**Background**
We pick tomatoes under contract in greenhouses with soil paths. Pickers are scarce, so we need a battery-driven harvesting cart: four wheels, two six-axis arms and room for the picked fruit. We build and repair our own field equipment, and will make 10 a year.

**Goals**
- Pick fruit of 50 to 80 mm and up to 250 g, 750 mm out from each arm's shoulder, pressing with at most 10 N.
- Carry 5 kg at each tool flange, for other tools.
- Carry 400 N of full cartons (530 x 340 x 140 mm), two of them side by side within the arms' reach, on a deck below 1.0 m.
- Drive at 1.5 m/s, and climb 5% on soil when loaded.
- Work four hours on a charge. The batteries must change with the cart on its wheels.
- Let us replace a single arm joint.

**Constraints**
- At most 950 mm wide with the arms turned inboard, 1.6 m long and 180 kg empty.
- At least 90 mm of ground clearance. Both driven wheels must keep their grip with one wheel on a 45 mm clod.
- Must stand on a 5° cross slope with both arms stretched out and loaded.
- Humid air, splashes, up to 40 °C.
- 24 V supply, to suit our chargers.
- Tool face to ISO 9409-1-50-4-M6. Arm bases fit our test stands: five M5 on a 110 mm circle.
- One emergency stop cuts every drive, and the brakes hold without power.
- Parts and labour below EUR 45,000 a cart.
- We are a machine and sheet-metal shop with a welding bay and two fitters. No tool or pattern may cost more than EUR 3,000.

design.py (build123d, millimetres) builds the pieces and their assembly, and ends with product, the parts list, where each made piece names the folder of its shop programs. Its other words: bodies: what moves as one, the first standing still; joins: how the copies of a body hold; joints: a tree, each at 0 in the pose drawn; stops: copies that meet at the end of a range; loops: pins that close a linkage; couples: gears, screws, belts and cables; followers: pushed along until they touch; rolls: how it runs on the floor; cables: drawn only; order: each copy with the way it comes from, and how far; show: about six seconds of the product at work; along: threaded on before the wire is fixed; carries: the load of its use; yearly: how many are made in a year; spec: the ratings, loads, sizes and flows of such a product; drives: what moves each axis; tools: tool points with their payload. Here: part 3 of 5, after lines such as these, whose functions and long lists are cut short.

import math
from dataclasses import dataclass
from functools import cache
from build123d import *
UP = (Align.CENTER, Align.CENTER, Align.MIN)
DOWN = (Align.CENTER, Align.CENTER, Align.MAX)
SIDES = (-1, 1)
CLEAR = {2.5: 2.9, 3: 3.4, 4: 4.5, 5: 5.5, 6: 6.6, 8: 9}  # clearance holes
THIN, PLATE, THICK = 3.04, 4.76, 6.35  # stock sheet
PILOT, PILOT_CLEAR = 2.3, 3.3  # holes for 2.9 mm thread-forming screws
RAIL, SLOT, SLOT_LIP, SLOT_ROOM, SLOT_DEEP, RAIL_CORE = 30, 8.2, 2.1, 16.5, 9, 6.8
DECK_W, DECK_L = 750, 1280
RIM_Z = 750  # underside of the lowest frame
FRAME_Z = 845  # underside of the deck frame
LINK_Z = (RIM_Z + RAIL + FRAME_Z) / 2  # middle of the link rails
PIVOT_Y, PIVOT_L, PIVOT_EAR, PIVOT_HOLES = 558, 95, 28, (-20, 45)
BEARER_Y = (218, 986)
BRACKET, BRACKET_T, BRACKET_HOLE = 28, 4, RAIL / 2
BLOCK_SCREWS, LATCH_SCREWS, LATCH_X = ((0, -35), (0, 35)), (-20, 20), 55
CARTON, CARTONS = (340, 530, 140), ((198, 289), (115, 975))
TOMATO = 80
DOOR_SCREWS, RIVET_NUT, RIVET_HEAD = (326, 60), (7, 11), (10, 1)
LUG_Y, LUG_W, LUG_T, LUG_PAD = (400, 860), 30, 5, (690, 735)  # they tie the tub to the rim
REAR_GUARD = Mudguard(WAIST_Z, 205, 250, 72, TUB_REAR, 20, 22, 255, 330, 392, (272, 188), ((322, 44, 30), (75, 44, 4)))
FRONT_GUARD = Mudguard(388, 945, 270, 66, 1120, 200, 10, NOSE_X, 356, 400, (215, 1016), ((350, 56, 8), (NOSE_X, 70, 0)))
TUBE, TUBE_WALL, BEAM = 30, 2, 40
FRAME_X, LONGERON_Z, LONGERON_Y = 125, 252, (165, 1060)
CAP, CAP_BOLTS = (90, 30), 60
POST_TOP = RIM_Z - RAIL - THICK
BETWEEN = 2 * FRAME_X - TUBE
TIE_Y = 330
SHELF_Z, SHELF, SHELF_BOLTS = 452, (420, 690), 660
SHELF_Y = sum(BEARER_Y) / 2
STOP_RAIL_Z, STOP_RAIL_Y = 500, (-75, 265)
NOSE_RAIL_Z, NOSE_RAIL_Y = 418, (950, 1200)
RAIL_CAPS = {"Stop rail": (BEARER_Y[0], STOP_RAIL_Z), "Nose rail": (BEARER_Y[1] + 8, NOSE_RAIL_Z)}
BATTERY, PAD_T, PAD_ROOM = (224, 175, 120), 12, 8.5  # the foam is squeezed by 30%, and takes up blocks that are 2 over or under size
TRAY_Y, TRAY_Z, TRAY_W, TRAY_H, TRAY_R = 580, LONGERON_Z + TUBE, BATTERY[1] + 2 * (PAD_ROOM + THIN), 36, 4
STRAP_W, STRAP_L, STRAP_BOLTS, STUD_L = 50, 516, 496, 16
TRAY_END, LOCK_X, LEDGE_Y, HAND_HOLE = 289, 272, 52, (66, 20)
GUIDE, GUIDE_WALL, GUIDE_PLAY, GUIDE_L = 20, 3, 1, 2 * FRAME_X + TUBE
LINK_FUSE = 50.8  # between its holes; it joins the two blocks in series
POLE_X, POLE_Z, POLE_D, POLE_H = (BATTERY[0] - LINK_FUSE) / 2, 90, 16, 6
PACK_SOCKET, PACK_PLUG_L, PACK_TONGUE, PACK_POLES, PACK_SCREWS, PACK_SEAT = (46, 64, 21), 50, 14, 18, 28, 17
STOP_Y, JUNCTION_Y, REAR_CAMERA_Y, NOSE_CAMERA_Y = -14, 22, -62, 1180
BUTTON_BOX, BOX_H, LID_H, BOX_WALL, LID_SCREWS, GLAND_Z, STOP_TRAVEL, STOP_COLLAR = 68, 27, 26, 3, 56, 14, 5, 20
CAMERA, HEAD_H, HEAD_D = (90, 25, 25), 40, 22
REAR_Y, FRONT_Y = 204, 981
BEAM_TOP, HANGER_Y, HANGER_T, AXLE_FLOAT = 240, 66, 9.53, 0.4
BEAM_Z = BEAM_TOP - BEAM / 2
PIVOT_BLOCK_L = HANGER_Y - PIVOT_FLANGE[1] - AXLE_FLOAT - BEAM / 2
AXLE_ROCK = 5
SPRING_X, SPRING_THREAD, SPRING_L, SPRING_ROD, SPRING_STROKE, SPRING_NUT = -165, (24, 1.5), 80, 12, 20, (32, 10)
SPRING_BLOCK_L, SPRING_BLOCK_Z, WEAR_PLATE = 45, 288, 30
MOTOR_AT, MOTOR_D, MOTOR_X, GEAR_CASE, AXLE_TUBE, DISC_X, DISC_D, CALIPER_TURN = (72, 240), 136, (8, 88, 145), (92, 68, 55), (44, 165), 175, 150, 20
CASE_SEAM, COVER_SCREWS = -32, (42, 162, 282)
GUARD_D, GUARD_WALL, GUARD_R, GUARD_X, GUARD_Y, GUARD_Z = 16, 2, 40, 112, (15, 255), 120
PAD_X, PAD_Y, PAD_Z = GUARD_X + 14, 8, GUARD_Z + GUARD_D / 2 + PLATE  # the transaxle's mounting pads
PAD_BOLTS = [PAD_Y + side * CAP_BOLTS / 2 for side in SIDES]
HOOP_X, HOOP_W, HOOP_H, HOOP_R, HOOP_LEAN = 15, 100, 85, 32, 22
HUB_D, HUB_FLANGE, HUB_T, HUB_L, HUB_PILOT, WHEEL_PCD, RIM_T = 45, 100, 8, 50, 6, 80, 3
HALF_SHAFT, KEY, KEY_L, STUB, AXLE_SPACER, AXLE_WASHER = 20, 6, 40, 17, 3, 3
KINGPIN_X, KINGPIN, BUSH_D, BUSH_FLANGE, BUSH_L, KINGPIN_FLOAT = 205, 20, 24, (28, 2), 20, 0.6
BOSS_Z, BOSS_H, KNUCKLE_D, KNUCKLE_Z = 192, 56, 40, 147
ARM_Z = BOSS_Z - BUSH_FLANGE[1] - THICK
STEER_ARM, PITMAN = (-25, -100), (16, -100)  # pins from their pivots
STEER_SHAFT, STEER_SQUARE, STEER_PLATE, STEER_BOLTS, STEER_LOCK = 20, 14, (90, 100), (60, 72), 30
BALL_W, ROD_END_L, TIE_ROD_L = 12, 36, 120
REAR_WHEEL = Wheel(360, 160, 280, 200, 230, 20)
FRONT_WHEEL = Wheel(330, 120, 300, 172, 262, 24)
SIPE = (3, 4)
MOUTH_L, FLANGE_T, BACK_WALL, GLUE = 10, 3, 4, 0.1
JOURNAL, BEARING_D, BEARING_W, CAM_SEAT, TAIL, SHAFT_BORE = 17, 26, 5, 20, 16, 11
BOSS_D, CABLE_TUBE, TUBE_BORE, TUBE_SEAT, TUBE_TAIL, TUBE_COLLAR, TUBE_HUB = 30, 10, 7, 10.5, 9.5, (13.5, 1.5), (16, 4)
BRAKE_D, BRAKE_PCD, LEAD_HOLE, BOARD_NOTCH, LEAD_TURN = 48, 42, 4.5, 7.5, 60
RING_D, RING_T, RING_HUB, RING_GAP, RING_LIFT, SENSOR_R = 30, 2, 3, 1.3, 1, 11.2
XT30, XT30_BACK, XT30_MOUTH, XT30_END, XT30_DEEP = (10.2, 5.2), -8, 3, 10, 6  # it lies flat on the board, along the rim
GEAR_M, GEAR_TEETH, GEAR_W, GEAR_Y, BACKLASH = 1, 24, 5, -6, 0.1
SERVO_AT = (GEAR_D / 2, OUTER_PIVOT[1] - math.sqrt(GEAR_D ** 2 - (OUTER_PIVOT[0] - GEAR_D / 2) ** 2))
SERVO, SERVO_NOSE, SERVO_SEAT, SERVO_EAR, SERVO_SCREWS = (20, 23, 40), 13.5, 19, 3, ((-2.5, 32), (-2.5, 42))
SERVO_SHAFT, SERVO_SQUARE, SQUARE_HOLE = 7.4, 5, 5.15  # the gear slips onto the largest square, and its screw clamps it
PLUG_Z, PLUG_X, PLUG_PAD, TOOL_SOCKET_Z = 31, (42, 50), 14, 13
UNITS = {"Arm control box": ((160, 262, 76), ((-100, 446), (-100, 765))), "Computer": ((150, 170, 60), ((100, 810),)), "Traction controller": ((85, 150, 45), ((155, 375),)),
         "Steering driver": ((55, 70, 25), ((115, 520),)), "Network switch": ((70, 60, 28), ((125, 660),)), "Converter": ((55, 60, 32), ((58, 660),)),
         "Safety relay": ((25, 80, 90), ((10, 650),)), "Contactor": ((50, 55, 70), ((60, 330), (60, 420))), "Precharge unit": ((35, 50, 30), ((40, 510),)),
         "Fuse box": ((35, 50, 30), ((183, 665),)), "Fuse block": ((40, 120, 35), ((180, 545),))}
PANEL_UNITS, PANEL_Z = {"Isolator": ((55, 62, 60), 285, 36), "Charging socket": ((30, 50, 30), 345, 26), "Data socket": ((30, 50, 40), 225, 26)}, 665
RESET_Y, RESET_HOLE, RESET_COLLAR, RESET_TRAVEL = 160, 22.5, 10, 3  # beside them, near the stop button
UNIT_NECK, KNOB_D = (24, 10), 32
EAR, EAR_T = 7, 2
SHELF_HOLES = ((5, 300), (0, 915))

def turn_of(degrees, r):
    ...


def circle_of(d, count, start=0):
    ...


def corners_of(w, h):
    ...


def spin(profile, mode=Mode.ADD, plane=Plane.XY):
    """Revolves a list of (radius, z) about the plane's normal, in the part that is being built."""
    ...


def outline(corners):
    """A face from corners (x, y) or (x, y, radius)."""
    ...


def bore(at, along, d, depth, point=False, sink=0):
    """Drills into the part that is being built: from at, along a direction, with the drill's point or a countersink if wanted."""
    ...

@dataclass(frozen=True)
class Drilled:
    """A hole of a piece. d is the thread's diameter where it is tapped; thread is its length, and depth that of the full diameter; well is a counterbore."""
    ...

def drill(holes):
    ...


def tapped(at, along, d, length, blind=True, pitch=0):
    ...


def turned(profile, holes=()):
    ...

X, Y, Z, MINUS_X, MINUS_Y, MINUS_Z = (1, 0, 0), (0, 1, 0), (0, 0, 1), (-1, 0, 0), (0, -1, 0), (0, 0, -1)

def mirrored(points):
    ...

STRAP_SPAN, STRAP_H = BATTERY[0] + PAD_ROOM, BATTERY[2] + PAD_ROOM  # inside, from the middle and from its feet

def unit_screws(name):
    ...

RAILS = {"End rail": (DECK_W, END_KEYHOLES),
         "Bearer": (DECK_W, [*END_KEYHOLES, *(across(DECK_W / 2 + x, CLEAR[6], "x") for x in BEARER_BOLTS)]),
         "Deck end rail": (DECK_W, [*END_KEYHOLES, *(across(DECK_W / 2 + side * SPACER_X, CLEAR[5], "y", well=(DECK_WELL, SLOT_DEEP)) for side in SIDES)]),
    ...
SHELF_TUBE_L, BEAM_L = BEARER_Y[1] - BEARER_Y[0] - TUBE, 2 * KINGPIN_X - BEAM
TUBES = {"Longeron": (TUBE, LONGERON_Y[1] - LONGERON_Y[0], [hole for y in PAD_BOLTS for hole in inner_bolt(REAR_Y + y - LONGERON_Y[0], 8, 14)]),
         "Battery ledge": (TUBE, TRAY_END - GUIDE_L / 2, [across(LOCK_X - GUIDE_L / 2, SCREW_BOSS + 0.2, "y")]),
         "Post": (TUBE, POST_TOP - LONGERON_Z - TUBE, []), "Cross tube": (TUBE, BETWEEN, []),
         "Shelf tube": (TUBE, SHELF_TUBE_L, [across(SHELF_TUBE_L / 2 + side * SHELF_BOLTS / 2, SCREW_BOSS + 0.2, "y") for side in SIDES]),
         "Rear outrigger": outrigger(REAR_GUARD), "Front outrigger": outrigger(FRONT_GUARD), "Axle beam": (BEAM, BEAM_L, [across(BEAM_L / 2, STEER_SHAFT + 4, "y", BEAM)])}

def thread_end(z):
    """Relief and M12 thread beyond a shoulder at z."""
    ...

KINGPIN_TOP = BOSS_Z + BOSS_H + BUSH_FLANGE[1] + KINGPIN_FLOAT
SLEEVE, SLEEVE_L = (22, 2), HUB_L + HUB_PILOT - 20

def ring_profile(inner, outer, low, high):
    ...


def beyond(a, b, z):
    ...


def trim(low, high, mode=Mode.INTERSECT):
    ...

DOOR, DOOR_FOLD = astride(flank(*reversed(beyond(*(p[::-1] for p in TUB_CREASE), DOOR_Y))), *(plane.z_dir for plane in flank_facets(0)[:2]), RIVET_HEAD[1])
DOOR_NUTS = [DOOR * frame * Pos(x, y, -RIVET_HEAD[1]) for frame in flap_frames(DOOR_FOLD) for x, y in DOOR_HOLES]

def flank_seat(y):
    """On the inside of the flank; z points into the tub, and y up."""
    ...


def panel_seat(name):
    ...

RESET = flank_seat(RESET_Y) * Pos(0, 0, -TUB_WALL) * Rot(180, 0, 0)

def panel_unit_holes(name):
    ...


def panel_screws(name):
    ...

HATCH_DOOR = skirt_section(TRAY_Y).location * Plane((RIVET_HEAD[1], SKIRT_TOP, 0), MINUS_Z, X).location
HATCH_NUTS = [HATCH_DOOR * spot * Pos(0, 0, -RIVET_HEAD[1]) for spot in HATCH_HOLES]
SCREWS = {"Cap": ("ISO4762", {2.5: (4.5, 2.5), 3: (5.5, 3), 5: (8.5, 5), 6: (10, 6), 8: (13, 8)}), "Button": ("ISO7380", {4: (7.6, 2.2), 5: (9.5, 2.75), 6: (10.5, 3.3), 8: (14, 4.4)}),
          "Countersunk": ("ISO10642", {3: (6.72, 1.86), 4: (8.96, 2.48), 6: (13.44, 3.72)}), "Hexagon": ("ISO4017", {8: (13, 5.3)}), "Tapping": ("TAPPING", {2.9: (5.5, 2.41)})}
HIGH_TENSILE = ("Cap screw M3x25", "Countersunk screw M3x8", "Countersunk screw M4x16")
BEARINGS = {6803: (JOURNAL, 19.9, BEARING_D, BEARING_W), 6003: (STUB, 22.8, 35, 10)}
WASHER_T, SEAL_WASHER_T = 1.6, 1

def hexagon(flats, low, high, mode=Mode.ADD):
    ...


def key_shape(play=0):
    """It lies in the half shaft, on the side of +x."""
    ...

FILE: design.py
def make_rotor(s):
    return turned(ring_profile(s.rotor_bore, s.stator_bore - 1.2, s.stack_end - 2, s.stack_top + 2))


def make_brake(s):
    """z = 0 is the back of the housing."""
    r, pilot = BRAKE_D / 2, BOSS_D / 2 + 0.03
    return turned([(r, 0), (r, -s.brake), (10, -s.brake), (10, -6.2), (17.5, -6.2), (17.5, -3.8), (10, -3.8), (10, -2.2), (pilot, -2.2), (pilot, 0)],
                  [*(Drilled((x, y, 0), MINUS_Z, CLEAR[2.5], s.brake) for x, y in circle_of(BRAKE_PCD, 3)), *[Drilled((*turn_of(LEAD_TURN, s.lead_r), 0), MINUS_Z, LEAD_HOLE, s.brake)] * (s.lead_r < r)])


def make_brake_disc(s):
    """Its hub is pressed on as far as the rear bearing, and takes the wave generator's thrust toward the output."""
    end, stop = RING_HUB - RING_LIFT - s.brake, BACK_WALL - BEARING_W
    return turned([(TAIL / 2, end), (9.5, end), (9.5, -6), (17, -6), (17, -4), (9.5, -4), (9.5, stop), (TAIL / 2, stop)])


def make_encoder_ring(seat):
    """The tracks lie on z = 0. The motor's is pressed on to the brake's hub and the output's to a feeler; both are drawn off to change board or brake."""
    r, top = seat / 2, RING_T + RING_HUB
    return turned([(r, 0), (RING_D / 2, 0), (RING_D / 2, RING_T), (r + 1.5, RING_T), (r + 1.5, top), (r, top)])

def xt30_body(start, end, inset=0, mode=Mode.ADD):
    """Two corners are cut off, as a key. It lies on z = 0 and mates along y."""
    w, low, high = XT30[0] / 2 - inset, inset, XT30[1] - inset
    extrude(Plane.XZ.offset(-start) * outline([(-w, low), (w - 1, low), (w, low + 1), (w, high - 1), (w - 1, high), (-w, high)]), end - start, dir=Y, mode=mode)


def make_trunk_socket():
    with BuildPart() as socket:
        xt30_body(XT30_BACK, XT30_MOUTH)
        xt30_body(XT30_MOUTH - XT30_DEEP, XT30_MOUTH, 0.7, Mode.SUBTRACT)
    return socket.part


def make_trunk_plug():
    with BuildPart() as plug:
        xt30_body(XT30_MOUTH, XT30_END)
        xt30_body(XT30_MOUTH - XT30_DEEP, XT30_MOUTH, 0.7)
    return plug.part


SOCKET_L, SOCKET_HEX, SOCKET_NOSE, PLUG_L, PLUG_RISE, RELIEF_RISE, PLUG_REACH = 8, 3, 8, 45, 24, 11.5, 22


def make_socket(thread):
    with BuildPart() as socket:
        spin(ring_profile(0, thread[0], -SOCKET_L, SOCKET_HEX + SOCKET_NOSE))
        hexagon(thread[0] + 2, 0, SOCKET_HEX)
    return socket.part


def elbow(rise):
    """The moulded corner of a plug, whose cable leaves along +x."""
    spin([(0, rise - 11), (6.5, rise - 11), (6.5, rise + 4), (4.5, rise + 6.5), (0, rise + 6.5)])
    spin([(0, 0), (5.5, 0), (5.5, PLUG_REACH - 9), (3.5, PLUG_REACH), (0, PLUG_REACH)], plane=Plane((0, 0, rise), z_dir=X))


def make_plug(thread, bent=False):
    r, end = thread[0] / 2, SOCKET_HEX + SOCKET_NOSE
    with BuildPart() as plug:
        spin([(r, SOCKET_HEX + 1), (r + 1.5, SOCKET_HEX + 1), (r + 1.5, end + 3), (0, end + 3), (0, end), (r, end)])
        if bent:
            elbow(PLUG_RISE)
        else:
            spin([(0, end + 3), (r + 1, end + 3), (r + 1, PLUG_L - 12), (r / 2 + 2, PLUG_L), (0, PLUG_L)])
    return plug.part


def make_cable_elbow():
    """A strain relief whose groove lies in the pad of the gripper's case."""
    pad = PLUG_X[1] - PLUG_X[0]
    with BuildPart() as relief:
        spin([(0, -pad - 2), (6, -pad - 2), (6, -pad), (3, -pad), (3, 0), (6, 0), (6, 2), (0, 2)])
        Box(8, 8, pad, align=DOWN)
        elbow(RELIEF_RISE)
    return relief.part


def make_servo():
    """z runs along the gripper, and the output stands on the y axis."""
    w, deep, h = SERVO
    with BuildPart() as servo:
        trim((-w / 2, SERVO_SEAT - deep, SERVO_NOSE - h), (w / 2, SERVO_SEAT, SERVO_NOSE), Mode.ADD)
        trim((-w / 2 - 9, SERVO_SEAT - SERVO_EAR, SERVO_NOSE - h), (0, SERVO_SEAT, -5.5), Mode.ADD)
        for x, z in SERVO_SCREWS:
            bore((x - SERVO_AT[0], SERVO_SEAT, z - SERVO_AT[1]), MINUS_Y, PILOT_CLEAR, SERVO_EAR)
        spin([(0, SERVO_SEAT - deep), (SERVO_SHAFT / 2 + 0.03, SERVO_SEAT - deep), (SERVO_SHAFT / 2 + 0.03, 1.9), (5.1, 1.9), (5.1, 4.1), (0, 4.1)], Mode.SUBTRACT, Plane((0, 0, 0), z_dir=Y))
    return servo.part


def servo_output_holes():
    return [tapped((0, GEAR_Y - GEAR_W + 0.2, 0), Y, 3, 7)]


def make_servo_output():
    with BuildPart() as shaft:
        spin([(0, GEAR_Y), (SERVO_SHAFT / 2, GEAR_Y), (SERVO_SHAFT / 2, 2), (5, 2), (5, 4), (0, 4)], plane=Plane((0, 0, 0), z_dir=Y))
        with Locations(Plane.XZ.offset(-GEAR_Y)):
            Box(SERVO_SQUARE, SERVO_SQUARE, GEAR_W - 0.2, align=UP)
        drill(servo_output_holes())
    return shaft.part

# ---- Bought parts of the cart


def across_tyre(points):
    return [*points, *((r, -z, *rest) for r, z, *rest in reversed(points) if z)]


def make_tyre(w):
    """Every second chevron is split at the mould's seam, and each arm of a chevron has a sipe."""
    r, half, seat, bead, pitch = w.d / 2, w.width / 2, w.rim / 2 - 10, w.width / 2 - 18, math.pi * w.d / w.lugs
    with BuildPart() as lugs:
        spin(across_tyre([(r - 44, half + 1), (r - 20, half + 1), (r - 9, half - 8), (r - 2, 0.55 * half), (r, 0.25 * half)]))
        with BuildSketch(Plane.YZ):
            add(outline(across_tyre([(-0.32 * pitch, 0), (-0.12 * pitch, 0.5 * half), (0.28 * pitch, 0.5 * half), (0.08 * pitch, 0)])[:-1] + [(-0.12 * pitch, -0.5 * half)]))
            with Locations(*((-0.42 * pitch, side * 0.85 * half) for side in SIDES)):
                Rectangle(0.48 * pitch, 0.5 * half)
        extrude(amount=r + 1, mode=Mode.INTERSECT)
        with BuildSketch(Plane.YZ.offset(r - SIPE[1])):
            for side in SIDES:
                with Locations((-0.005 * pitch, side * 0.29 * half)):
                    Rectangle(SIPE[0], 0.26 * half, rotation=-side * math.degrees(math.atan2(0.2 * pitch, 0.5 * half)))
        extrude(amount=SIPE[1], mode=Mode.SUBTRACT)
    with BuildPart() as parted:
        add(lugs.part)
        Box(w.d, pitch, 0.16 * half, mode=Mode.SUBTRACT)
    with BuildPart() as tyre:
        spin(across_tyre([(seat, bead), (w.rim / 2, bead), (w.rim / 2 + 8, half - 8), (w.rim / 2 + 22, half - 1.5), (r - 48, half - 0.5), (r - 34, half - 4), (r - 20, half - 14), (r - 12, 0.57 * half), (r - 10, 0.2 * half),
                          (r - 10, 1), (r - 9, 0)]))
        add([lug.rotate(Axis.Z, 360 * k / w.lugs, transform=True) for k in range(w.lugs) for lug in (lugs, parted)[k % 2].solids()])
        spin(across_tyre([(seat - 1, bead - 8), (w.rim / 2 + 4, bead - 8), (w.rim / 2 + 24, half - 9), (r - 46, half - 9), (r - 20, 0.5 * half)]), Mode.SUBTRACT)
    return tyre.part


def make_rim(w):
    seat, bead, disc_z, flange = w.rim / 2 - 10, w.width / 2 - 18, w.hub_x + HUB_L - w.x, w.rim / 2 - 0.5
    outside = across_tyre([(seat - 2, bead + 2), (flange - 2, bead + 2), (flange - 1, bead + 5), (flange, bead + 5), (flange, bead), (seat, bead), (seat, bead - 12), (seat - 8, bead - 17)])
    inner = [(seat - 2, 11 - bead), (seat - 10, 16 - bead), (seat - 10, disc_z), (HUB_D / 2 + 0.1, disc_z), (HUB_D / 2 + 0.1, disc_z + RIM_T), (seat - 10, disc_z + RIM_T), (seat - 10, bead - 16), (seat - 2, bead - 11)]
    return turned([*outside, *inner], [Drilled((x, y, disc_z), Z, CLEAR[8], RIM_T) for x, y in circle_of(WHEEL_PCD, 3, 60)])


AXLE_Z = REAR_WHEEL.d / 2
MOTOR_FROM_AXLE = (MOTOR_AT[0] - REAR_Y, MOTOR_AT[1] - AXLE_Z)

LEVER_AT, LEVER_THROW = (-GEAR_CASE[0], -68, 30), 30


def lever_spindle(play):
    return [(0, 0), (2.5 + play, 0), (2.5 + play, 10 - play), (5 + play, 10 - play), (5 + play, 14 + play), (0, 14 + play)]


def transaxle_holes():
    return [hole for side in SIDES for y in PAD_BOLTS for hole in (tapped((side * FRAME_X, y, LONGERON_Z - AXLE_Z), MINUS_Z, 8, 18), tapped((side * PAD_X, y, PAD_Z - AXLE_Z), Z, 6, 14))]


def make_transaxle():
    """Gear case, axle tubes with their pads, and the finned motor; the origin is the middle of the axle."""
    (width, big, small), (tube, reach), (first, fins, last), r = GEAR_CASE, AXLE_TUBE, MOTOR_X, MOTOR_D / 2
    motor = Plane((0, *MOTOR_FROM_AXLE), Y, X)
    with BuildPart() as axle:
        with BuildSketch(Plane.YZ):
            Circle(big)
            with Locations(MOTOR_FROM_AXLE):
                Circle(small)
            make_hull()
        extrude(amount=-width)
        fillet(axle.faces().sort_by(Axis.X)[0].edges(), 22)
        spin([(0, -width - 12), (20, -width - 12), (24, -width + 2), (24, -20), (r - 8, -20), (r, -4), (r, first), (r - 7, first), (r - 7, fins), (r, fins), (r - 3, last - 26), (r - 12, last - 6), (r - 24, last), (0, last)], plane=motor)
        with Locations(motor.offset((first + fins) / 2)), PolarLocations(r - 4.5, 30):
            Box(8, 4, fins - first)
        with Locations(motor.offset(-28)), PolarLocations(small + 1, 6, 10):
            Cylinder(6, 50)  # bosses of the case's bolts
        with BuildSketch(motor.offset(-53)):
            with PolarLocations(small + 1, 6, 10):
                RegularPolygon(5, 6)
        extrude(amount=-4)  # their heads
        with BuildSketch(Plane.YZ.offset(CASE_SEAM)):
            Circle(big + 3)
            with Locations(MOTOR_FROM_AXLE):
                Circle(small + 3)
            make_hull()
        extrude(amount=4, both=True)  # flange where the case's halves meet
        with Locations(motor.offset((first + last) / 2 - 12)), PolarLocations(r - 3, 5, 6):
            Cylinder(4, last - first - 24)  # ribs over the motor's tie screws
        for z in (first - 4, fins + 3):
            spin(ring_profile(MOTOR_D - 3, MOTOR_D + 4, z, z + 1), Mode.SUBTRACT, motor)  # seams of the end shields
        for turn in COVER_SCREWS:
            spin([(0, r - 4), (4, r - 4), (4, r), (2, r + 1.5), (0, r + 1.5)], plane=Plane(motor.from_local_coords((0, 0, fins + 14)), z_dir=(0, *turn_of(turn, 1))))  # screws of the end cover
        spin(ring_profile(0, tube, -reach, reach), plane=Plane.YZ)
        for side in SIDES:
            x0, x1 = sorted((side * (GUARD_X - 10), side * (FRAME_X + TUBE / 2)))
            trim((x0, PAD_BOLTS[0] - 12, PAD_Z - AXLE_Z), (x1, PAD_BOLTS[1] + 12, LONGERON_Z - AXLE_Z), Mode.ADD)
            spin([(0, 99.9), (15.1, 99.9), (15.1, 110.1), (12.53, 110.1), (12.53, reach), (0, reach)], Mode.SUBTRACT, Plane((0, 0, 0), z_dir=(side, 0, 0)))
        spin(lever_spindle(0.05), Mode.SUBTRACT, Plane(LEVER_AT, z_dir=X))
        drill(transaxle_holes())
    return axle.part


HALF_SHAFT_TOP = REAR_WHEEL.hub_x + HUB_L + HUB_PILOT - 0.5


def make_half_shaft():
    r = HALF_SHAFT / 2
    with BuildPart() as shaft:
        spin([(0, 100), (15, 100), (15, 110), (12.5, 110), (12.5, DISC_X - 1.5), (DISC_D / 2, DISC_X - 1.5), (DISC_D / 2, DISC_X + 1.5), (12.5, DISC_X + 1.5), (12.5, REAR_WHEEL.hub_x), (r, REAR_WHEEL.hub_x),
              (r, HALF_SHAFT_TOP - 0.5), (r - 0.5, HALF_SHAFT_TOP), *thread_end(HALF_SHAFT_TOP)])
        add(key_shape(0.2), mode=Mode.SUBTRACT)
    return shaft.part


def make_caliper():
    """It stands on the axle tube along +x and straddles the disc."""
    with BuildPart() as caliper:
        with Locations((DISC_D / 2 + 2, 0, DISC_X - 4)):
            Box(38, 56, 44)
            fillet(caliper.edges(), 9)
            Cylinder(13, 52)
        trim((15, -12, AXLE_TUBE[1] - 14), (DISC_D / 2, 12, AXLE_TUBE[1] - 2), Mode.ADD)
        spin(ring_profile(0, DISC_D + 4, DISC_X - 2, DISC_X + 2), Mode.SUBTRACT)
        spin(ring_profile(0, AXLE_TUBE[0], 0, DISC_X), Mode.SUBTRACT)
    return caliper.part


def make_release_lever():
    """The rod that lifts the brakes, for pushing; its spindle has a detent in the gear case."""
    with BuildPart() as lever:
        with BuildLine() as path:
            FilletPolyline((0, 0, 0), (-8, 0, 0), (-8, -32, 22), (-52, -32, 22), (-52, -32, 52), radius=4)
        with BuildSketch(Plane.YZ):
            Circle(2.5)
        sweep(path=path.line)
        spin(lever_spindle(0), plane=Plane.YZ)
    return lever.part


STEER_Z = BEAM_TOP + PLATE


def steering_motor_holes():
    return [tapped((x, y, 0), Z, 6, 14) for x, y in corners_of(*STEER_BOLTS)]


def make_steering_motor():
    with BuildPart() as motor:
        Box(*STEER_PLATE, 44, align=UP)
        fillet(motor.edges().filter_by(Axis.Z), 10)
        spin([(0, 30), (29, 30), (29, 155), (24, 160), (0, 160)], plane=Plane((10, 0, 32), z_dir=MINUS_Y))
        spin([(0, 0), (STEER_SHAFT / 2 + 0.03, 0), (STEER_SHAFT / 2 + 0.03, 19.9), (12.1, 19.9), (12.1, 30.1), (0, 30.1)], Mode.SUBTRACT)
        drill(steering_motor_holes())
    return motor.part


def steering_shaft_holes():
    return [tapped((0, 0, ARM_Z + 0.2 - STEER_Z), Z, 6, 17)]


def make_steering_shaft():
    with BuildPart() as shaft:
        spin([(0, ARM_Z + 0.2 - STEER_Z), (STEER_SHAFT / 2, ARM_Z + 0.2 - STEER_Z), (STEER_SHAFT / 2, 20), (12, 20), (12, 30), (0, 30)])
        with Locations((0, 0, ARM_Z + THICK - STEER_Z)), PolarLocations(STEER_SQUARE / 2 + 2, 4):
            Box(4, STEER_SHAFT, 10, align=DOWN, mode=Mode.SUBTRACT)
        drill(steering_shaft_holes())
    return shaft.part


def make_gas_spring():
    """z = 0 is the tip of its rod, run out."""
    r, rod, low = SPRING_THREAD[0] / 2, SPRING_ROD / 2 + 0.03, SPRING_STROKE + 1
    top, room = low + SPRING_L, low + 14 + SPRING_STROKE
    with BuildPart() as spring:
        spin([(rod, low), (r - 1, low), (r, low + 1), (r, top - 1), (r - 1, top), (0, top), (0, room), (rod + 2, room), (rod + 2, low + 10), (rod, low + 10)])
        hexagon(10, top - 6, top, Mode.SUBTRACT)
    return spring.part


def make_gas_spring_rod():
    r, head = SPRING_ROD / 2, SPRING_STROKE + 11
    return turned([(0, 0), (2, 0), (r, 1), (r, head), (r + 2, head), (r + 2, head + 4), (0, head + 4)])


def make_gas_spring_nut():
    with BuildPart() as nut:
        hexagon(SPRING_NUT[0], 0, SPRING_NUT[1])
        Hole(SPRING_THREAD[0] / 2)
    return nut.part


POLE_FACE = BATTERY[1] / 2 + POLE_H


def battery_holes():
    return [tapped((side * POLE_X, POLE_FACE, POLE_Z), MINUS_Y, 6, 12) for side in SIDES]


def make_battery():
    """It lies on its side, with its poles toward +y."""
    with BuildPart() as battery:
        Box(*BATTERY, align=UP)
        fillet(battery.edges(), 5)
        for h in battery_holes():
            spin(ring_profile(0, POLE_D, 0, POLE_H), plane=Plane(h.at, z_dir=h.along))
        drill(battery_holes())
    return battery.part


FUSE_TAB = 1


def make_link_fuse():
    with BuildPart() as fuse:
        Box(LINK_FUSE + POLE_D, POLE_D, FUSE_TAB, align=UP)
        Box(LINK_FUSE - POLE_D - 6, 19, 10)
        with Locations(*((side * LINK_FUSE / 2, 0) for side in SIDES)):
            Hole(CLEAR[8] / 2)
    return fuse.part


def pack_tongue(mode):
    """It is off centre, as a key."""
    w, length, h = PACK_SOCKET
    trim((3 - w / 2, length / 2 - PACK_TONGUE, 3), (w / 2 - 3, length / 2, h - 6), mode)


def make_pack_socket():
    """It lies on z = 0 and mates along y."""
    with BuildPart() as socket:
        Box(*PACK_SOCKET, align=UP)
        fillet(socket.edges().filter_by(Axis.Y), 2)
        pack_tongue(Mode.SUBTRACT)
        drill([Drilled((side * PACK_SCREWS / 2, 0, PACK_SOCKET[2]), MINUS_Z, CLEAR[5], PACK_SOCKET[2], well=(10, PACK_SOCKET[2] - PACK_SEAT)) for side in SIDES])
    return socket.part


def make_pack_plug():
    w, length, h = PACK_SOCKET
    with BuildPart() as plug:
        with Locations((0, (length + PACK_PLUG_L) / 2)):
            Box(w, PACK_PLUG_L, h, align=UP)
        fillet(plug.edges().filter_by(Axis.Y), 2)
        pack_tongue(Mode.ADD)
    return plug.part


def make_unit(name):
    (w, length, h), _ = UNITS[name]
    with BuildPart() as unit:
        Box(w, length, h, align=UP)
        fillet(unit.edges().filter_by(Axis.Z), 3)
        Box(min(w - 8, 40), length + 4 * EAR, EAR_T, align=UP)
        with Locations(*((0, side * (length / 2 + EAR)) for side in SIDES)):
            Hole(CLEAR[4] / 2)
    return unit.part


def make_panel_unit(name):
    """Its face lies on z = 0. A socket's neck is shut by its cap."""
    with BuildPart() as unit:
        Box(*PANEL_UNITS[name][0], align=UP)
        fillet(unit.edges().filter_by(Axis.Z), 3)
        Cylinder(UNIT_NECK[0] / 2, UNIT_NECK[1], align=DOWN)
        if name == "Isolator":
            Cylinder(KNOB_D / 4 + 0.05, UNIT_NECK[1], align=DOWN, mode=Mode.SUBTRACT)
            Cylinder(UNIT_NECK[0] / 2 - 1.9, 4.2, align=UP, mode=Mode.SUBTRACT)
        drill(panel_unit_holes(name))
    return unit.part


def make_isolator_knob():
    low = -UNIT_NECK[1] - 0.5
    with BuildPart() as knob:
        spin([(0, 4.1), (UNIT_NECK[0] / 2 - 2, 4.1), (UNIT_NECK[0] / 2 - 2, 0.1), (KNOB_D / 4, 0.1), (KNOB_D / 4, low), (KNOB_D / 2, low), (KNOB_D / 2, low - 5), (0, low - 5)])
        with BuildSketch(Plane.XY.offset(low - 5)):
            SlotOverall(KNOB_D - 1, 8)
        extrude(amount=-14)
    return knob.part


def box_half(height, hole_d):
    """Base or lid of a button box: the floor lies on z = 0, with a pillar for a screw in each corner."""
    room = BUTTON_BOX - 2 * BOX_WALL
    with BuildPart() as half:
        with BuildSketch():
            RectangleRounded(BUTTON_BOX, BUTTON_BOX, 7)
        extrude(amount=height)
        fillet(half.edges().group_by(Axis.Z)[0], 2)
        with BuildSketch(Plane.XY.offset(BOX_WALL)):
            Rectangle(room, room)
            with GridLocations(room, room, 2, 2):
                RectangleRounded(16, 16, 4, mode=Mode.SUBTRACT)
        extrude(amount=height, mode=Mode.SUBTRACT)
        for x, y in corners_of(LID_SCREWS, LID_SCREWS):
            bore((x, y, height), MINUS_Z, hole_d, 12)
    return half.part


BOX_BOLTS, GLAND_THREAD = 36, (16, 1.5)


def button_box_holes():
    return [tapped((side * BUTTON_BOX / 2, 0, GLAND_Z), (-side, 0, 0), GLAND_THREAD[0], BOX_WALL, False, GLAND_THREAD[1]) for side in SIDES]


def make_button_box():
    with BuildPart() as box:
        add(box_half(BOX_H, PILOT))
        drill([*button_box_holes(), *(Drilled((0, side * BOX_BOLTS / 2, 0), Z, CLEAR[6], BOX_WALL) for side in SIDES)])
    return box.part


def make_box_lid(button):
    with BuildPart() as lid:
        add(box_half(LID_H, PILOT_CLEAR))
        for x, y in corners_of(LID_SCREWS, LID_SCREWS):
            bore((x, y, 0), Z, 6.4, LID_H - 8)
        if button:
            bore((0, 0, 0), Z, 22.3, BOX_WALL)
    return lid.part


SWITCH_L = 36


def make_switch(collar, stem):
    """Collar, threaded body and contact blocks of a 22 mm switch; z = 0 is the face of the panel."""
    return turned([(0, -SWITCH_L), (10, -SWITCH_L), (10, -13), (11, -13), (11, 0), (14.75, 0), (14.75, collar - 1), (13.75, collar), (stem / 2 + 0.1, collar), (stem / 2 + 0.1, 2), (0, 2)])


def make_reset_button():
    return turned([(0, 2 + RESET_TRAVEL), (11, 2 + RESET_TRAVEL), (11, RESET_COLLAR - 0.5), (10.5, RESET_COLLAR), (0, RESET_COLLAR)])


def make_stop_head():
    return turned([(0, 2 + STOP_TRAVEL), (9, 2 + STOP_TRAVEL), (9, 26), (19, 27), (20, 28), (20, 34), (18, 37.5), (10, 39), (0, 39)])


GLAND_L, GLAND_BORE = 25, 7


def make_gland():
    with BuildPart() as gland:
        spin([(0, -8), (8, -8), (8, 1), (7.6, 1), (7.6, 5.5), (10.6, 5.5), (10.6, 19), (7.6, GLAND_L), (0, GLAND_L)])
        hexagon(19, 0, 3.5)
        Hole(GLAND_BORE / 2)
    return gland.part


def make_blanking_pin():
    """z = 0 is the gland's mouth, whose seal grips it."""
    r = GLAND_BORE / 2 + 0.02
    return turned([(0, -18), (r - 1, -18), (r, -16), (r, 0), (r + 1, 0), (r + 1, 2), (r, 3), (0, 3)])


def make_camera():
    """It stands on its tripod socket and looks along -y."""
    w, deep, h = CAMERA
    with BuildPart() as camera:
        with BuildSketch(Plane.XZ):
            with Locations((0, h / 2)):
                SlotOverall(w, h)
        extrude(amount=deep / 2, both=True)
        with BuildSketch(Plane.XZ.offset(deep / 2)):
            with Locations((0, h / 2)):
                SlotOverall(w - 4, h - 4)
        extrude(amount=-1, mode=Mode.SUBTRACT)
        bore((0, 0, 0), Z, 6.35, 7)
    return camera.part


def make_camera_window():
    w, deep, h = CAMERA
    with BuildPart() as window:
        with BuildSketch(Plane.XZ.offset(deep / 2)):
            with Locations((0, h / 2)):
                SlotOverall(w - 4, h - 4)
        extrude(amount=-1)
        for x in (-32, -17, 12, 32):
            bore((x, -deep / 2, h / 2), Y, 9, 0.4)  # lenses and projector
    return window.part


def make_ball_head():
    r = HEAD_D / 2
    with BuildPart() as head:
        spin([(0, -8), (3, -8), (3, 0), (r, 0), (r, 20), (r - 3, 24), (3.5, 27), (3.5, HEAD_H - 5), (r, HEAD_H - 5), (r, HEAD_H), (3.175, HEAD_H), (3.175, HEAD_H + 5), (0, HEAD_H + 5)])
        with Locations((0, 0, 22)):
            Sphere(7.5)
        spin([(0, r - 2), (2.5, r - 2), (2.5, r + 3), (6, r + 3), (6, r + 9), (0, r + 9)], plane=Plane((0, 0, 12), z_dir=X))  # clamp knob
    return head.part


LATCH_T = 2


def make_toggle_latch():
    with BuildPart() as latch:
        Box(52, 20, LATCH_T, align=UP)
        extrude(Plane.XZ * outline([(-13, LATCH_T), (13, LATCH_T), (13, 9), (4, 20, 3), (-13, 13, 2)]), 8, both=True)
        with BuildSketch(Plane.XY.offset(8)):
            with Locations((20, 0)):
                RectangleRounded(44, 20, 5)
                RectangleRounded(39, 15, 2.5, mode=Mode.SUBTRACT)
        extrude(amount=2.5)
        for x in LATCH_SCREWS:
            bore((x, 0, 0), Z, PILOT_CLEAR, LATCH_T)
    return latch.part


CARTON_WALL = 5


def make_carton():
    """A fruit tray with raised corners and stacking tabs."""
    w, length, h = CARTON
    with BuildPart() as carton:
        Box(w, length, h, align=UP)
        with Locations(*((x, y, h) for x, y in corners_of(w - CARTON_WALL, length - 110))):
            Box(CARTON_WALL, 40, 14, align=UP)
        with Locations((0, 0, CARTON_WALL)):
            Box(w - 2 * CARTON_WALL, length - 2 * CARTON_WALL, h, align=UP, mode=Mode.SUBTRACT)
        extrude(Plane.YZ * outline(mirrored([(length / 2 - 130, h - 35), (length / 2 - 110, h + 1)])), w, both=True, mode=Mode.SUBTRACT)
        with BuildSketch(Plane.XZ):
            with Locations((0, 19)):
                RectangleRounded(80, 22, 4)  # vents
        extrude(amount=length, both=True, mode=Mode.SUBTRACT)
    return carton.part


def make_tomatoes():
    """A full layer, and part of a second one in its hollows."""
    r, step = TOMATO / 2, TOMATO - 2
    with BuildPart() as heap:
        with Locations((0, 0, r)), GridLocations(step, step, 4, 6):
            Sphere(r, rotation=(0, 0, 20))
        with Locations(*((i * step, j * step, r + step / math.sqrt(2)) for i in (-1, 0, 1) for j in range(-2, 3) if (i + 2 * j) % 5)):
            Sphere(r, rotation=(0, 0, 20))
    return heap.part

# ---- Where each copy stands, what it moves with, and when it goes in

PLACES, BODIES, FASTENERS = {}, {"cart": []}, {}
JOINS, JOINTS, STOPS, COUPLES, FOLLOWERS, LOOPS, MOTORS, TOOLS, WHEELS, CABLES = [], [], [], [], [], [], [], [], [], []
HERE, FLIP = Location(), Rot(180, 0, 0)


def at(frame, *point):
    return (frame * Pos(*point)).position


def along(frame, way):
    return at(frame, *way) - frame.position


def facing(point, z_dir, x_dir):
    return Plane(point, x_dir, z_dir).location


def put(name, place, body="cart"):
    PLACES.setdefault(name, []).append(place)
    BODIES.setdefault(body, []).append(f"{name}-{len(PLACES[name])}")
    return BODIES[body][-1]


def copies(name, piece):
    return [place * piece for place in PLACES[name]]


def join(how, copy, *others):
    JOINS.extend([copy, other, how] for other in others)


def hinge(name, on, moves, frame, axis=Z, limits=None, **more):
    JOINTS.append({"name": name, "type": "hinge", "on": on, "moves": moves, "at": frame.position, "axis": along(frame, axis), **({"range": limits} if limits else {}), **more})


def cable(d, *stations, finish="black rubber"):
    """Each station is a body, a frame, and a point and a direction in that frame."""
    CABLES.append({"d": d, "finish": finish, "through": [[body, at(frame, *point), along(frame, way).normalized()] for body, frame, point, way in stations]})


class Group:
    """What is built aside, step by step."""

    def __init__(self, name):
        self.name, self.steps = name, []

    def step(self, names, way, travel, **more):
        self.steps.append({"put": list(names), "from": way, "travel": travel, **more})

    def take(self, group, way, travel):
        self.steps.append({"group": group.name, "steps": group.steps})
        self.step([f"@{group.name}"], way, travel)

    def fit(self, name, place, body="cart", come=Z, travel=60):
        """come is the side, in the piece's own frame, from which it is brought."""
        self.step([copy := put(name, place, body)], along(place, come), travel)
        return copy

    def fit_all(self, name, places, body="cart", come=Z, travel=60, singly=False):
        names, ways = [put(name, place, body) for place in places], [along(place, come) for place in places]
        for k, way in enumerate(ways):
            if singly:
                self.step([names[k]], way, travel)
            elif all((way - other).length > 0.01 for other in ways[:k]):
                self.step([n for n, other in zip(names, ways) if (way - other).length <= 0.01], way, travel)
        return names

    def screws(self, kind, d, length, places, body="cart", beyond=5, singly=False):
        """Machine screws that have no lock nut go in with thread locker."""
        size = f"{'M' * (kind != 'Tapping')}{d}x{length}"
        grade, finish = (" class 10.9", "zinc steel") if f"{kind} screw {size}" in HIGH_TENSILE else ("", "stainless steel")
        FASTENERS[f"{kind} screw {size}"] = {"bought": f"{SCREWS[kind][0]} {size}{grade}", "finish": finish}
        self.fit_all(f"{kind} screw {size}", places, body, travel=length + beyond, singly=singly)

    def through_rail(self, spots):
        self.fit_all("Washer M6", spots, travel=10)
        self.screws("Cap", 6, 40, raised(spots, WASHER_T))

    def slot_nuts(self, spots):
        """Hammer nuts drop into the slot and turn a quarter."""
        for spot in spots:
            self.step([put("Hammer nut", spot)], along(spot, Z), 12, turn={"at": spot.position, "axis": along(spot, Z), "angle": 90})


def raised(spots, by):
    return [spot * Pos(0, 0, by) for spot in spots]


def lying_x(x, y, z):
    return facing((x, y, z), X, Y)


def lying_y(x, y, z):
    return facing((x, y, z), Y, X)


def outward(side, y, z, x=0):
    """z points out of the cart's side, and x up."""
    return facing((side * x, y, z), (side, 0, 0), Z)


TRAY_SEATS = [Pos(LOCK_X, TRAY_Y + side * LEDGE_Y, TRAY_Z) for side in SIDES]
GUARDS = {"rear": REAR_GUARD, "front": FRONT_GUARD}
HANDS = {-1: "left", 1: "right"}


def guard_bolts(guard):
    return [Pos(side * guard.bolt[0], guard.bolt[1], guard.top) for side in SIDES]


def axle_end(end, y):
    """On the front axle's pivot line; z points away from the beam, and y up."""
    return facing((0, FRONT_Y + end * y, BEAM_Z), (0, end, 0), (-end, 0, 0))


def weld_chassis():
    g = Group("chassis")
    longerons = g.fit_all("Longeron", [lying_y(side * FRAME_X, LONGERON_Y[0], LONGERON_Z + TUBE / 2) for side in SIDES], come=MINUS_Y)
    join("weld", g.fit("Cross tube", lying_x(-BETWEEN / 2, TIE_Y, LONGERON_Z + TUBE / 2), come=Y), *longerons)
    for end in SIDES:
        join("weld", g.fit("Axle hanger", axle_end(end, HANGER_Y), come=Y), *longerons)
    for side, seat in zip(SIDES, TRAY_SEATS):
        join("weld", g.fit("Battery ledge", lying_x(GUIDE_L / 2, seat.position.Y, TRAY_Z - TUBE / 2)), longerons[1], g.fit("Screw boss", seat, travel=40))
        join("weld", g.fit("Battery guide", facing((-side * GUIDE_L / 2, TRAY_Y + side * (TRAY_W / 2 + GUIDE_PLAY), TRAY_Z), (side, 0, 0), (0, side, 0)), come=Y), *longerons)
    posts = {(side, y): g.fit("Post", Pos(side * FRAME_X, y, LONGERON_Z + TUBE)) for side in SIDES for y in BEARER_Y}
    for (side, y), post in posts.items():
        join("weld", post, longerons[side > 0], g.fit("Tapped cap", Pos(side * FRAME_X, y, POST_TOP)))
    join("weld", posts[-1, BEARER_Y[1]], g.fit("Spring block", facing((-FRAME_X - TUBE / 2, FRONT_Y, SPRING_BLOCK_Z + BEAM / 2), MINUS_X, MINUS_Y)))
    for side in SIDES:
        tube = g.fit("Shelf tube", lying_y(side * FRAME_X, BEARER_Y[0] + TUBE / 2, SHELF_Z - TUBE / 2), come=(side, 0, 0))
        join("weld", tube, *(posts[side, y] for y in BEARER_Y), *g.fit_all("Screw boss", [Pos(side * FRAME_X, SHELF_Y + end * SHELF_BOLTS / 2, SHELF_Z) for end in SIDES], travel=40))
    for y, (cap_y, z), way, (end, guard) in zip(BEARER_Y, RAIL_CAPS.values(), SIDES, GUARDS.items()):
        tube = g.fit("Cross tube", lying_x(-BETWEEN / 2, y, z - THICK - TUBE / 2), come=(way, 0, 0))
        join("weld", tube, g.fit("Tapped cap", Pos(0, cap_y, z - THICK) * Rot(0, 0, 90)), *(posts[side, y] for side in SIDES))
        name = f"{end.capitalize()} outrigger"
        tube = g.fit(name, lying_x(-TUBES[name][1] / 2, guard.bolt[1], guard.top - PLATE - TUBE / 2), come=(way, 0, 0))
        join("weld", tube, *(posts[side, y] for side in SIDES), *g.fit_all("Screw boss", raised(guard_bolts(guard), -PLATE), travel=40))
    return g


AXLE = Pos(0, REAR_Y, AXLE_Z)
WHEEL_NAMES = {REAR_WHEEL: "Rear", FRONT_WHEEL: "Front"}


def fit_transaxle(g):
    case = put("Transaxle", AXLE)
    unit = [case, put("Release lever", AXLE * Pos(LEVER_AT), "release lever")]
    hinge("brake release", "cart", "release lever", AXLE * Pos(LEVER_AT), MINUS_X, [0, LEVER_THROW], holds_by=unit[:])
    for side, hand in HANDS.items():
        frame, wheel = outward(side, REAR_Y, AXLE_Z), f"{hand} rear wheel"
        unit += [put("Brake caliper", frame * Rot(0, 0, -side * CALIPER_TURN)), shaft := put("Half shaft", frame, wheel)]
        hinge(wheel, "cart", wheel, frame * Pos(0, 0, REAR_WHEEL.hub_x), (0, 0, side))
        # One motor drives both wheels through the differential, which gives each of them half of its torque
        MOTORS.append({"joint": wheel, "by": [case, shaft], "rated": 34, "peak": 68, "speed": 600, "brake": True, "with": f"{HANDS[-side]} rear wheel"})
    g.step(unit, MINUS_Z, 120)
    g.screws("Cap", 8, 16, [Pos(side * FRAME_X, REAR_Y + y, LONGERON_Z + TUBE_WALL) for side in SIDES for y in PAD_BOLTS], beyond=TUBE)
    guard, seat = Group("motor guard"), Pos(0, GUARD_Y[0], GUARD_Z)
    join("weld", bow := guard.fit("Motor guard", seat), guard.fit("Guard hoop", seat * Rot(HOOP_LEAN - 90, 0, 0) * Pos(HOOP_X, -HOOP_H, 0), come=MINUS_Y))
    join("weld", bow, *guard.fit_all("Cap plate", [Pos(side * PAD_X, REAR_Y + PAD_Y, PAD_Z - PLATE) * Rot(0, 0, 90) for side in SIDES], travel=20))
    join("press", bow, *guard.fit_all("Tube plug", [lying_y(side * GUARD_X, GUARD_Y[1], GUARD_Z) for side in SIDES], travel=15))
    g.take(guard, MINUS_Z, 120)
    g.screws("Button", 6, 16, [Pos(side * PAD_X, REAR_Y + y, PAD_Z - PLATE) * FLIP for side in SIDES for y in PAD_BOLTS])

def fit_front_axle(g):
    axle, shoulders = Group("front axle"), [axle_end(end, BEAM / 2 + PIVOT_BLOCK_L) for end in SIDES]
    beam = axle.fit("Axle beam", lying_x(-BEAM_L / 2, FRONT_Y, BEAM_Z), axle.name)
    join("weld", beam, *(axle.fit("Kingpin block", Pos(side * KINGPIN_X, FRONT_Y, BOSS_Z), axle.name, (side, 0, 0)) for side in SIDES),
         *axle.fit_all("Pivot block", [axle_end(end, BEAM / 2) for end in SIDES], axle.name), axle.fit("Steering plate", Pos(0, FRONT_Y, BEAM_TOP), axle.name),
         plate := axle.fit("Wear plate", Pos(SPRING_X, FRONT_Y, BEAM_TOP), axle.name))
    for k, end in enumerate(SIDES, 1):
        join("press", f"Axle hanger-{k}", g.fit("Pivot bush", axle_end(end, HANGER_Y) * FLIP, travel=20))
    g.take(axle, MINUS_Z, 120)
    g.fit_all("Shoulder screw", shoulders, axle.name, travel=40)
    hinge("axle pivot", "cart", axle.name, Pos(0, FRONT_Y, BEAM_Z), Y, [-AXLE_ROCK, AXLE_ROCK], holds_by="load")
    STOPS.extend({"joint": "axle pivot", "at": -side * AXLE_ROCK, "between": [beam, f"Longeron-{k}"]} for k, side in enumerate(SIDES, 1))
    tip = Pos(SPRING_X, FRONT_Y, BEAM_TOP + PLATE)  # it is screwed down until its rod touches the level beam, and locked
    g.step(spring := [put("Gas spring", tip), put("Gas spring rod", tip, "spring rod")], Z, 100)
    g.fit("Gas spring nut", Pos(SPRING_X, FRONT_Y, SPRING_BLOCK_Z + BEAM), travel=30)
    JOINTS.append({"name": "axle spring", "type": "slide", "on": "cart", "moves": "spring rod", "at": at(tip, 0, 0, SPRING_STROKE), "axis": Z, "range": [0, SPRING_STROKE]})
    FOLLOWERS.append({"joint": "axle spring", "between": [spring[1], plate], "toward": -1})


def fit_steering(g):
    pivot, axle = Pos(0, FRONT_Y, 0), "front axle"
    motor, shaft = put("Steering motor", pivot * Pos(0, 0, STEER_Z), axle), put("Steering shaft", pivot * Pos(0, 0, STEER_Z), "pitman")
    g.steps.append({"put": [motor, shaft], "path": [[0, 0, 63], [0, -250, 0], [0, 0, 500]]})
    g.screws("Cap", 6, 16, [pivot * Pos(x, y, BEAM_TOP) * FLIP for x, y in corners_of(*STEER_BOLTS)], axle)
    g.fit("Pitman arm", pivot * Pos(0, 0, ARM_Z), "pitman", MINUS_Z)
    g.fit("Large washer M6", pivot * Pos(0, 0, ARM_Z) * FLIP, "pitman")
    g.screws("Cap", 6, 16, [pivot * Pos(0, 0, ARM_Z - WASHER_T) * FLIP], "pitman")
    hinge("steer", axle, "pitman", pivot * Pos(0, 0, BEAM_TOP), limits=[-STEER_LOCK, STEER_LOCK])
    MOTORS.append({"joint": "steer", "by": [motor, shaft], "rated": 30, "peak": 60, "speed": 20})  # its worm locks itself
    for side, hand in HANDS.items():
        pivot, body, rod = Pos(side * KINGPIN_X, FRONT_Y, 0), f"{hand} knuckle", f"{hand} tie rod"
        join("press", f"Kingpin block-{1 + (side > 0)}", *g.fit_all("Kingpin bush", [pivot * Pos(0, 0, BOSS_Z + BOSS_H), pivot * Pos(0, 0, BOSS_Z) * FLIP], axle, travel=30))
        knuckle = Group(body)
        pin = knuckle.fit("Kingpin", pivot, body)
        join("weld", pin, knuckle.fit("Steering arm", pivot * Pos(0, 0, ARM_Z) * Rot(0, 0, side * math.degrees(math.atan2(STEER_ARM[0], -STEER_ARM[1]))), body, travel=100),
             knuckle.fit("Stub axle", outward(side, FRONT_Y, FRONT_WHEEL.d / 2, KINGPIN_X), body))
        g.take(knuckle, MINUS_Z, 110)
        g.fit("Large washer M12", pivot * Pos(0, 0, KINGPIN_TOP), body, travel=30)
        g.fit("Lock nut M12", pivot * Pos(0, 0, KINGPIN_TOP + AXLE_WASHER), body, travel=30)
        hinge(body, axle, body, pivot * Pos(0, 0, BOSS_Z + BOSS_H / 2), limits=[-1.3 * STEER_LOCK, 1.3 * STEER_LOCK])
        inner, outer = (Pos(side * x, FRONT_Y + PITMAN[1], ARM_Z - BALL_W / 2) for x in (PITMAN[0], KINGPIN_X + STEER_ARM[0]))
        ends, link = ((inner * Rot(0, 0, 90 - 90 * side), "pitman"), (outer * Rot(0, 0, 90 + 90 * side), body)), Group(rod)
        link.fit("Tie rod", facing((inner.position + outer.position) / 2 + Vector(TIE_ROD_L / 2, 0, 0), X, Y), rod)
        for end, carrier in ends:
            link.fit("Thin nut M8", end * facing((ROD_END_L, 0, 0), X, Y), rod, MINUS_Z, 30)
            link.step([put("Rod end", end, rod), put("Rod end ball", end, carrier)], along(end, MINUS_X), 30)
        g.take(link, MINUS_Z, 40)
        for end, carrier in ends:
            g.screws("Hexagon", 8, 30, [end * Pos(0, 0, BALL_W / 2 + THICK)], carrier)
            g.fit("Lock nut M8", end * Pos(0, 0, -BALL_W / 2) * FLIP, carrier, travel=20)
        hinge(rod, "pitman", rod, inner, limits=[-1.5 * STEER_LOCK, 1.5 * STEER_LOCK])
        LOOPS.append({"between": [rod, body], "at": outer.position, "axis": Z})


def fit_wheel(g, w, side):
    end, driven = WHEEL_NAMES[w], w is REAR_WHEEL
    body, knuckle, top = f"{HANDS[side]} {end.lower()} wheel", f"{HANDS[side]} knuckle", HUB_L + HUB_PILOT
    frame = outward(side, REAR_Y if driven else FRONT_Y, w.d / 2)
    seat = frame * Pos(0, 0, w.hub_x)
    if driven:
        g.fit("Key", frame, body, X, 20)
        g.fit("Rear hub", seat, body, travel=90)
    else:
        hub = Group(f"{body} hub")
        shell = hub.fit("Front hub", seat, body)
        for z, way in ((0, MINUS_Z), (top - BEARINGS[6003][3], Z)):
            if z:
                hub.fit("Bearing sleeve", seat * Pos(0, 0, z - SLEEVE_L), knuckle)
            hub.step([ring := put("Wheel bearing outer", seat * Pos(0, 0, z), body), put("Wheel bearing inner", seat * Pos(0, 0, z), knuckle)], along(seat, way), 20)
            join("press", shell, ring)
        g.take(hub, along(seat, Z), 90)
        g.fit("Axle spacer", seat * Pos(0, 0, top), knuckle, travel=30)
        hinge(body, knuckle, body, seat * Pos(0, 0, top / 2), (0, 0, side))
        top += AXLE_SPACER
    g.fit("Large washer M12", seat * Pos(0, 0, top), body if driven else knuckle, travel=30)
    g.fit("Lock nut M12", seat * Pos(0, 0, top + AXLE_WASHER), body if driven else knuckle, travel=30)
    middle = frame * Pos(0, 0, w.x)
    g.step([put(f"{end} rim", middle, body), tyre := put(f"{end} tyre", middle * Rot(90 - 90 * side, 0, 0), body)], along(frame, Z), w.width + 60)
    g.screws("Hexagon", 8, 12, [seat * Pos(x, y, HUB_L + RIM_T) for x, y in circle_of(WHEEL_PCD, 3, 60)], body)
    WHEELS.append([body, tyre])


PACK, SHELF_TOP = Pos(0, TRAY_Y, TRAY_Z + THIN), SHELF_Z + PLATE
PACK_OUTLET = PACK * facing((STRAP_SPAN + THIN, 0, POLE_Z - PACK_POLES / 2), X, Z)


def fit_batteries(g):
    """The pack goes in and out with the cart on its wheels: door, plug, two screws."""
    pack, feet = Group("battery pack"), [PACK * Pos(side * STRAP_BOLTS / 2, 0) for side in SIDES]
    tray = pack.fit("Battery tray", Pos(0, TRAY_Y, TRAY_Z))
    join("press", tray, *pack.fit_all("Clinch stud", raised(feet, -THIN), come=MINUS_Z, travel=20))
    for side in SIDES:
        join("glue", tray, pack.fit("Battery pad", PACK * facing((0, side * (TRAY_W / 2 - THIN), (TRAY_H - THIN + TRAY_R) / 2), (0, -side, 0), X), travel=40))
    pack.fit_all("Battery", [PACK * Pos(side * BATTERY[0] / 2, 0) for side in SIDES], travel=150, singly=True)
    strap = Group("battery strap")
    join("glue", strap.fit("Battery strap", PACK), strap.fit("Battery pad", PACK * Pos(0, 0, STRAP_H) * FLIP, travel=BATTERY[2] + 20),
         *strap.fit_all("Strap pad", [PACK * facing((side * STRAP_SPAN, 0, BATTERY[2] / 2), (-side, 0, 0), Z) for side in SIDES], travel=40))
    socket = strap.fit("Pack socket", PACK_OUTLET)
    strap.screws("Cap", 5, 20, [PACK_OUTLET * Pos(side * PACK_SCREWS / 2, 0, PACK_SEAT) for side in SIDES])
    pack.take(strap, Z, 150)
    for side, foot in zip(SIDES, raised(feet, THIN)):
        pack.steps.append({"put": [put("Lock nut M6", foot)], "path": [[0, 0, STUD_L], [side * 80, 0, 0]]})
    link = PACK * facing((0, POLE_FACE, POLE_Z), Y, X)
    pack.fit("Link fuse", link, travel=20)
    tabs = [link * Pos(side * LINK_FUSE / 2, 0, FUSE_TAB) for side in SIDES]
    pack.fit_all("Large washer M6", tabs, travel=10)  # they span the fuse's wide holes and press its tabs on the poles
    pack.screws("Button", 6, 12, raised(tabs, WASHER_T))
    g.take(pack, X, 700)
    g.screws("Button", 6, 16, raised(TRAY_SEATS, THIN))
    join("press", socket, g.fit("Pack plug", PACK_OUTLET, come=Y, travel=PACK_TONGUE + 2))
    g.fit("Battery door", HATCH_DOOR, travel=40)
    g.screws("Button", 5, 12, raised(HATCH_NUTS, RIVET_HEAD[1] + THIN))


def fit_flank(g):
    """The isolator, the sockets for charger and laptop, the reset button and the service door."""
    seat = panel_seat("Isolator")
    g.step(switch := [put("Isolator", seat), put("Isolator knob", seat, "isolator knob")], along(seat, Z), 40)
    hinge("isolator", "cart", "isolator knob", seat, holds_by=switch)
    for name in ("Charging socket", "Data socket"):
        g.fit(name, panel_seat(name), travel=20)
    g.screws("Button", 4, 12, [spot for name in PANEL_UNITS for spot in panel_screws(name)])
    g.step(button := [put("Reset switch", RESET), put("Reset button", RESET, "reset button")], along(RESET, Z), 50)
    g.fit("Stop switch ring", flank_seat(RESET_Y), travel=45)
    JOINTS.append({"name": "reset", "type": "slide", "on": "cart", "moves": "reset button", "at": RESET.position, "axis": along(RESET, MINUS_Z), "range": [0, RESET_TRAVEL], "holds_by": button})
    for panel_name, spots in (("Right tub half-1", DOOR_NUTS), ("Right skirt-1", HATCH_NUTS)):
        join("crimp", panel_name, *g.fit_all("Rivet nut", spots, travel=20))
    g.fit("Service door", DOOR, travel=20)
    g.screws("Button", 5, 12, raised(DOOR_NUTS, RIVET_HEAD[1] + THIN))


def fit_power(g):
    shelf = Group("equipment tray")
    shelf.fit("Equipment tray", Pos(0, SHELF_Y, SHELF_Z))
    shelf.fit_all("Grommet", [Pos(x, y, SHELF_Z) for x, y in SHELF_HOLES], travel=15)
    for name, (_, places) in UNITS.items():
        shelf.fit_all(name, [Pos(x, y, SHELF_TOP) for x, y in places], travel=100)
    shelf.screws("Button", 4, 6, [Pos(x, y, SHELF_TOP + EAR_T) for name in UNITS for x, y in unit_screws(name)])
    g.steps += [{"group": shelf.name, "steps": shelf.steps}, {"put": [f"@{shelf.name}"], "path": [[0, 0, 20], [0, 15, 0], [0, 0, 300]]}]
    g.screws("Button", 6, 16, [Pos(x, SHELF_Y + y, SHELF_TOP) for x, y in corners_of(2 * FRAME_X, SHELF_BOLTS)])


def fit_camera(g, foot):
    """foot: z points away from what the ball head stands on, and the camera looks along -y."""
    g.fit("Ball head", foot, travel=20)
    seat = foot * Pos(0, 0, HEAD_H)
    g.step([put("Depth camera", seat), put("Camera window", seat)], along(foot, Z), 20)
    return seat


STOP_BOX, JUNCTION_BOX = Pos(0, STOP_Y, STOP_RAIL_Z + RAIL), Pos(0, JUNCTION_Y, STOP_RAIL_Z) * FLIP
CAMERA_SEATS = {}


def fit_button_boxes(g):
    for base, lid_name in ((STOP_BOX, "Stop lid"), (JUNCTION_BOX, "Junction lid")):
        spots, top = [base * Pos(0, side * BOX_BOLTS / 2) for side in SIDES], base * Pos(0, 0, BOX_H + LID_H)
        g.slot_nuts(spots)
        g.fit("Button box", base)
        g.fit_all("Sealing washer M6", raised(spots, BOX_WALL), travel=30)
        g.screws("Button", 6, 10, raised(spots, BOX_WALL + SEAL_WASHER_T), beyond=40)
        ports = [base * facing((side * BUTTON_BOX / 2, 0, GLAND_Z), (side, 0, 0), Y) for side in SIDES]
        glands = g.fit_all("Cable gland", ports, travel=20)
        lid = Group(lid_name.lower())
        lid.fit(lid_name, top * FLIP)
        if base is STOP_BOX:
            join("press", glands[0], g.fit("Blanking pin", ports[0] * Pos(0, 0, GLAND_L), travel=25))
            lid.step(button := [put("Stop switch", top), put("Stop button", top, "stop button")], Z, 50)
            lid.fit("Stop switch ring", top * Pos(0, 0, -BOX_WALL) * FLIP, travel=45)
            JOINTS.append({"name": "stop", "type": "slide", "on": "cart", "moves": "stop button", "at": top.position, "axis": MINUS_Z, "range": [0, STOP_TRAVEL], "holds_by": button})
        g.take(lid, along(base, Z), 30)
        g.screws("Tapping", 2.9, 16, [base * Pos(x, y, BOX_H + 8) for x, y in corners_of(LID_SCREWS, LID_SCREWS)], beyond=40)


def fit_end_rails(g):
    """Each is fitted out on the bench, and slides in through its notch in the body."""
    feet = {"rear": Pos(0, REAR_CAMERA_Y, STOP_RAIL_Z) * Rot(0, 180, 0), "nose": Pos(0, NOSE_CAMERA_Y, NOSE_RAIL_Z + RAIL) * Rot(0, 0, 180)}
    for (name, (y, z)), (start, end), (camera, foot), way in zip(RAIL_CAPS.items(), (STOP_RAIL_Y, NOSE_RAIL_Y), feet.items(), (MINUS_Y, Y)):
        rail = Group(name.lower())
        rail.fit(name, lying_y(0, start, z + RAIL / 2))
        if camera == "rear":
            fit_button_boxes(rail)
        rail.slot_nuts([foot])
        CAMERA_SEATS[camera] = fit_camera(rail, foot)
        g.take(rail, way, end - start + 100)
        g.through_rail([Pos(0, y + side * CAP_BOLTS / 2, z + RAIL) for side in SIDES])


def screwed_rail(name, place):
    """A rail with a button screw in each end of its core; their heads slide into the slots of the rails that it meets."""
    g = Group(f"{name.lower()} {len(PLACES.get(name, ())) + 1}")
    g.fit(name, place)
    g.screws("Button", 8, 20, [place * Pos(0, 0, RAILS[name][0] + SLOT_LIP), place * Pos(0, 0, -SLOT_LIP) * FLIP])
    return g


def fit_brackets(g, places, grip=0):
    """The foot of each is screwed through grip to a rail, and its back to the rail that it holds."""
    feet, backs = [p * facing((BRACKET_HOLE, 0, -grip), Z, Y) for p in places], [p * facing((0, 0, BRACKET_HOLE), X, Y if grip else Z) for p in places]
    g.slot_nuts(backs if grip else feet + backs)
    g.fit_all("Angle bracket", places, come=(0.7, 0, 0.7), travel=20)
    g.screws("Button", 6, 16 if grip else 12, raised(feet, BRACKET_T + grip))
    g.screws("Button", 6, 12, raised(backs, BRACKET_T))


def fit_pivot_plates(g, end):
    """The front pair stands on the rim, and the rear pair hangs from the deck frame."""
    y, z = DECK_L / 2 + end * PIVOT_Y, (RIM_Z if end > 0 else FRAME_Z) + RAIL / 2
    for side in SIDES:
        spots = [outward(side, y - end * x, z, DECK_W / 2) for x in PIVOT_HOLES]
        g.slot_nuts(spots)
        g.fit("Pivot plate", facing((side * DECK_W / 2 + THIN * (side > 0), y, z), MINUS_X, (0, -end, 0)), come=(0, 0, -side))
        g.screws("Button", 6, 10, raised(spots, THIN))


PIVOTS = {end: [outward(side, DECK_L / 2 + end * PIVOT_Y, LINK_Z, DECK_W / 2) for side in SIDES] for end in SIDES}
LUG_SCREWS = [facing((side * (DECK_W / 2 - RAIL), y, RIM_Z + RAIL / 2), (-side, 0, 0), Z) for side in SIDES for y in LUG_Y]
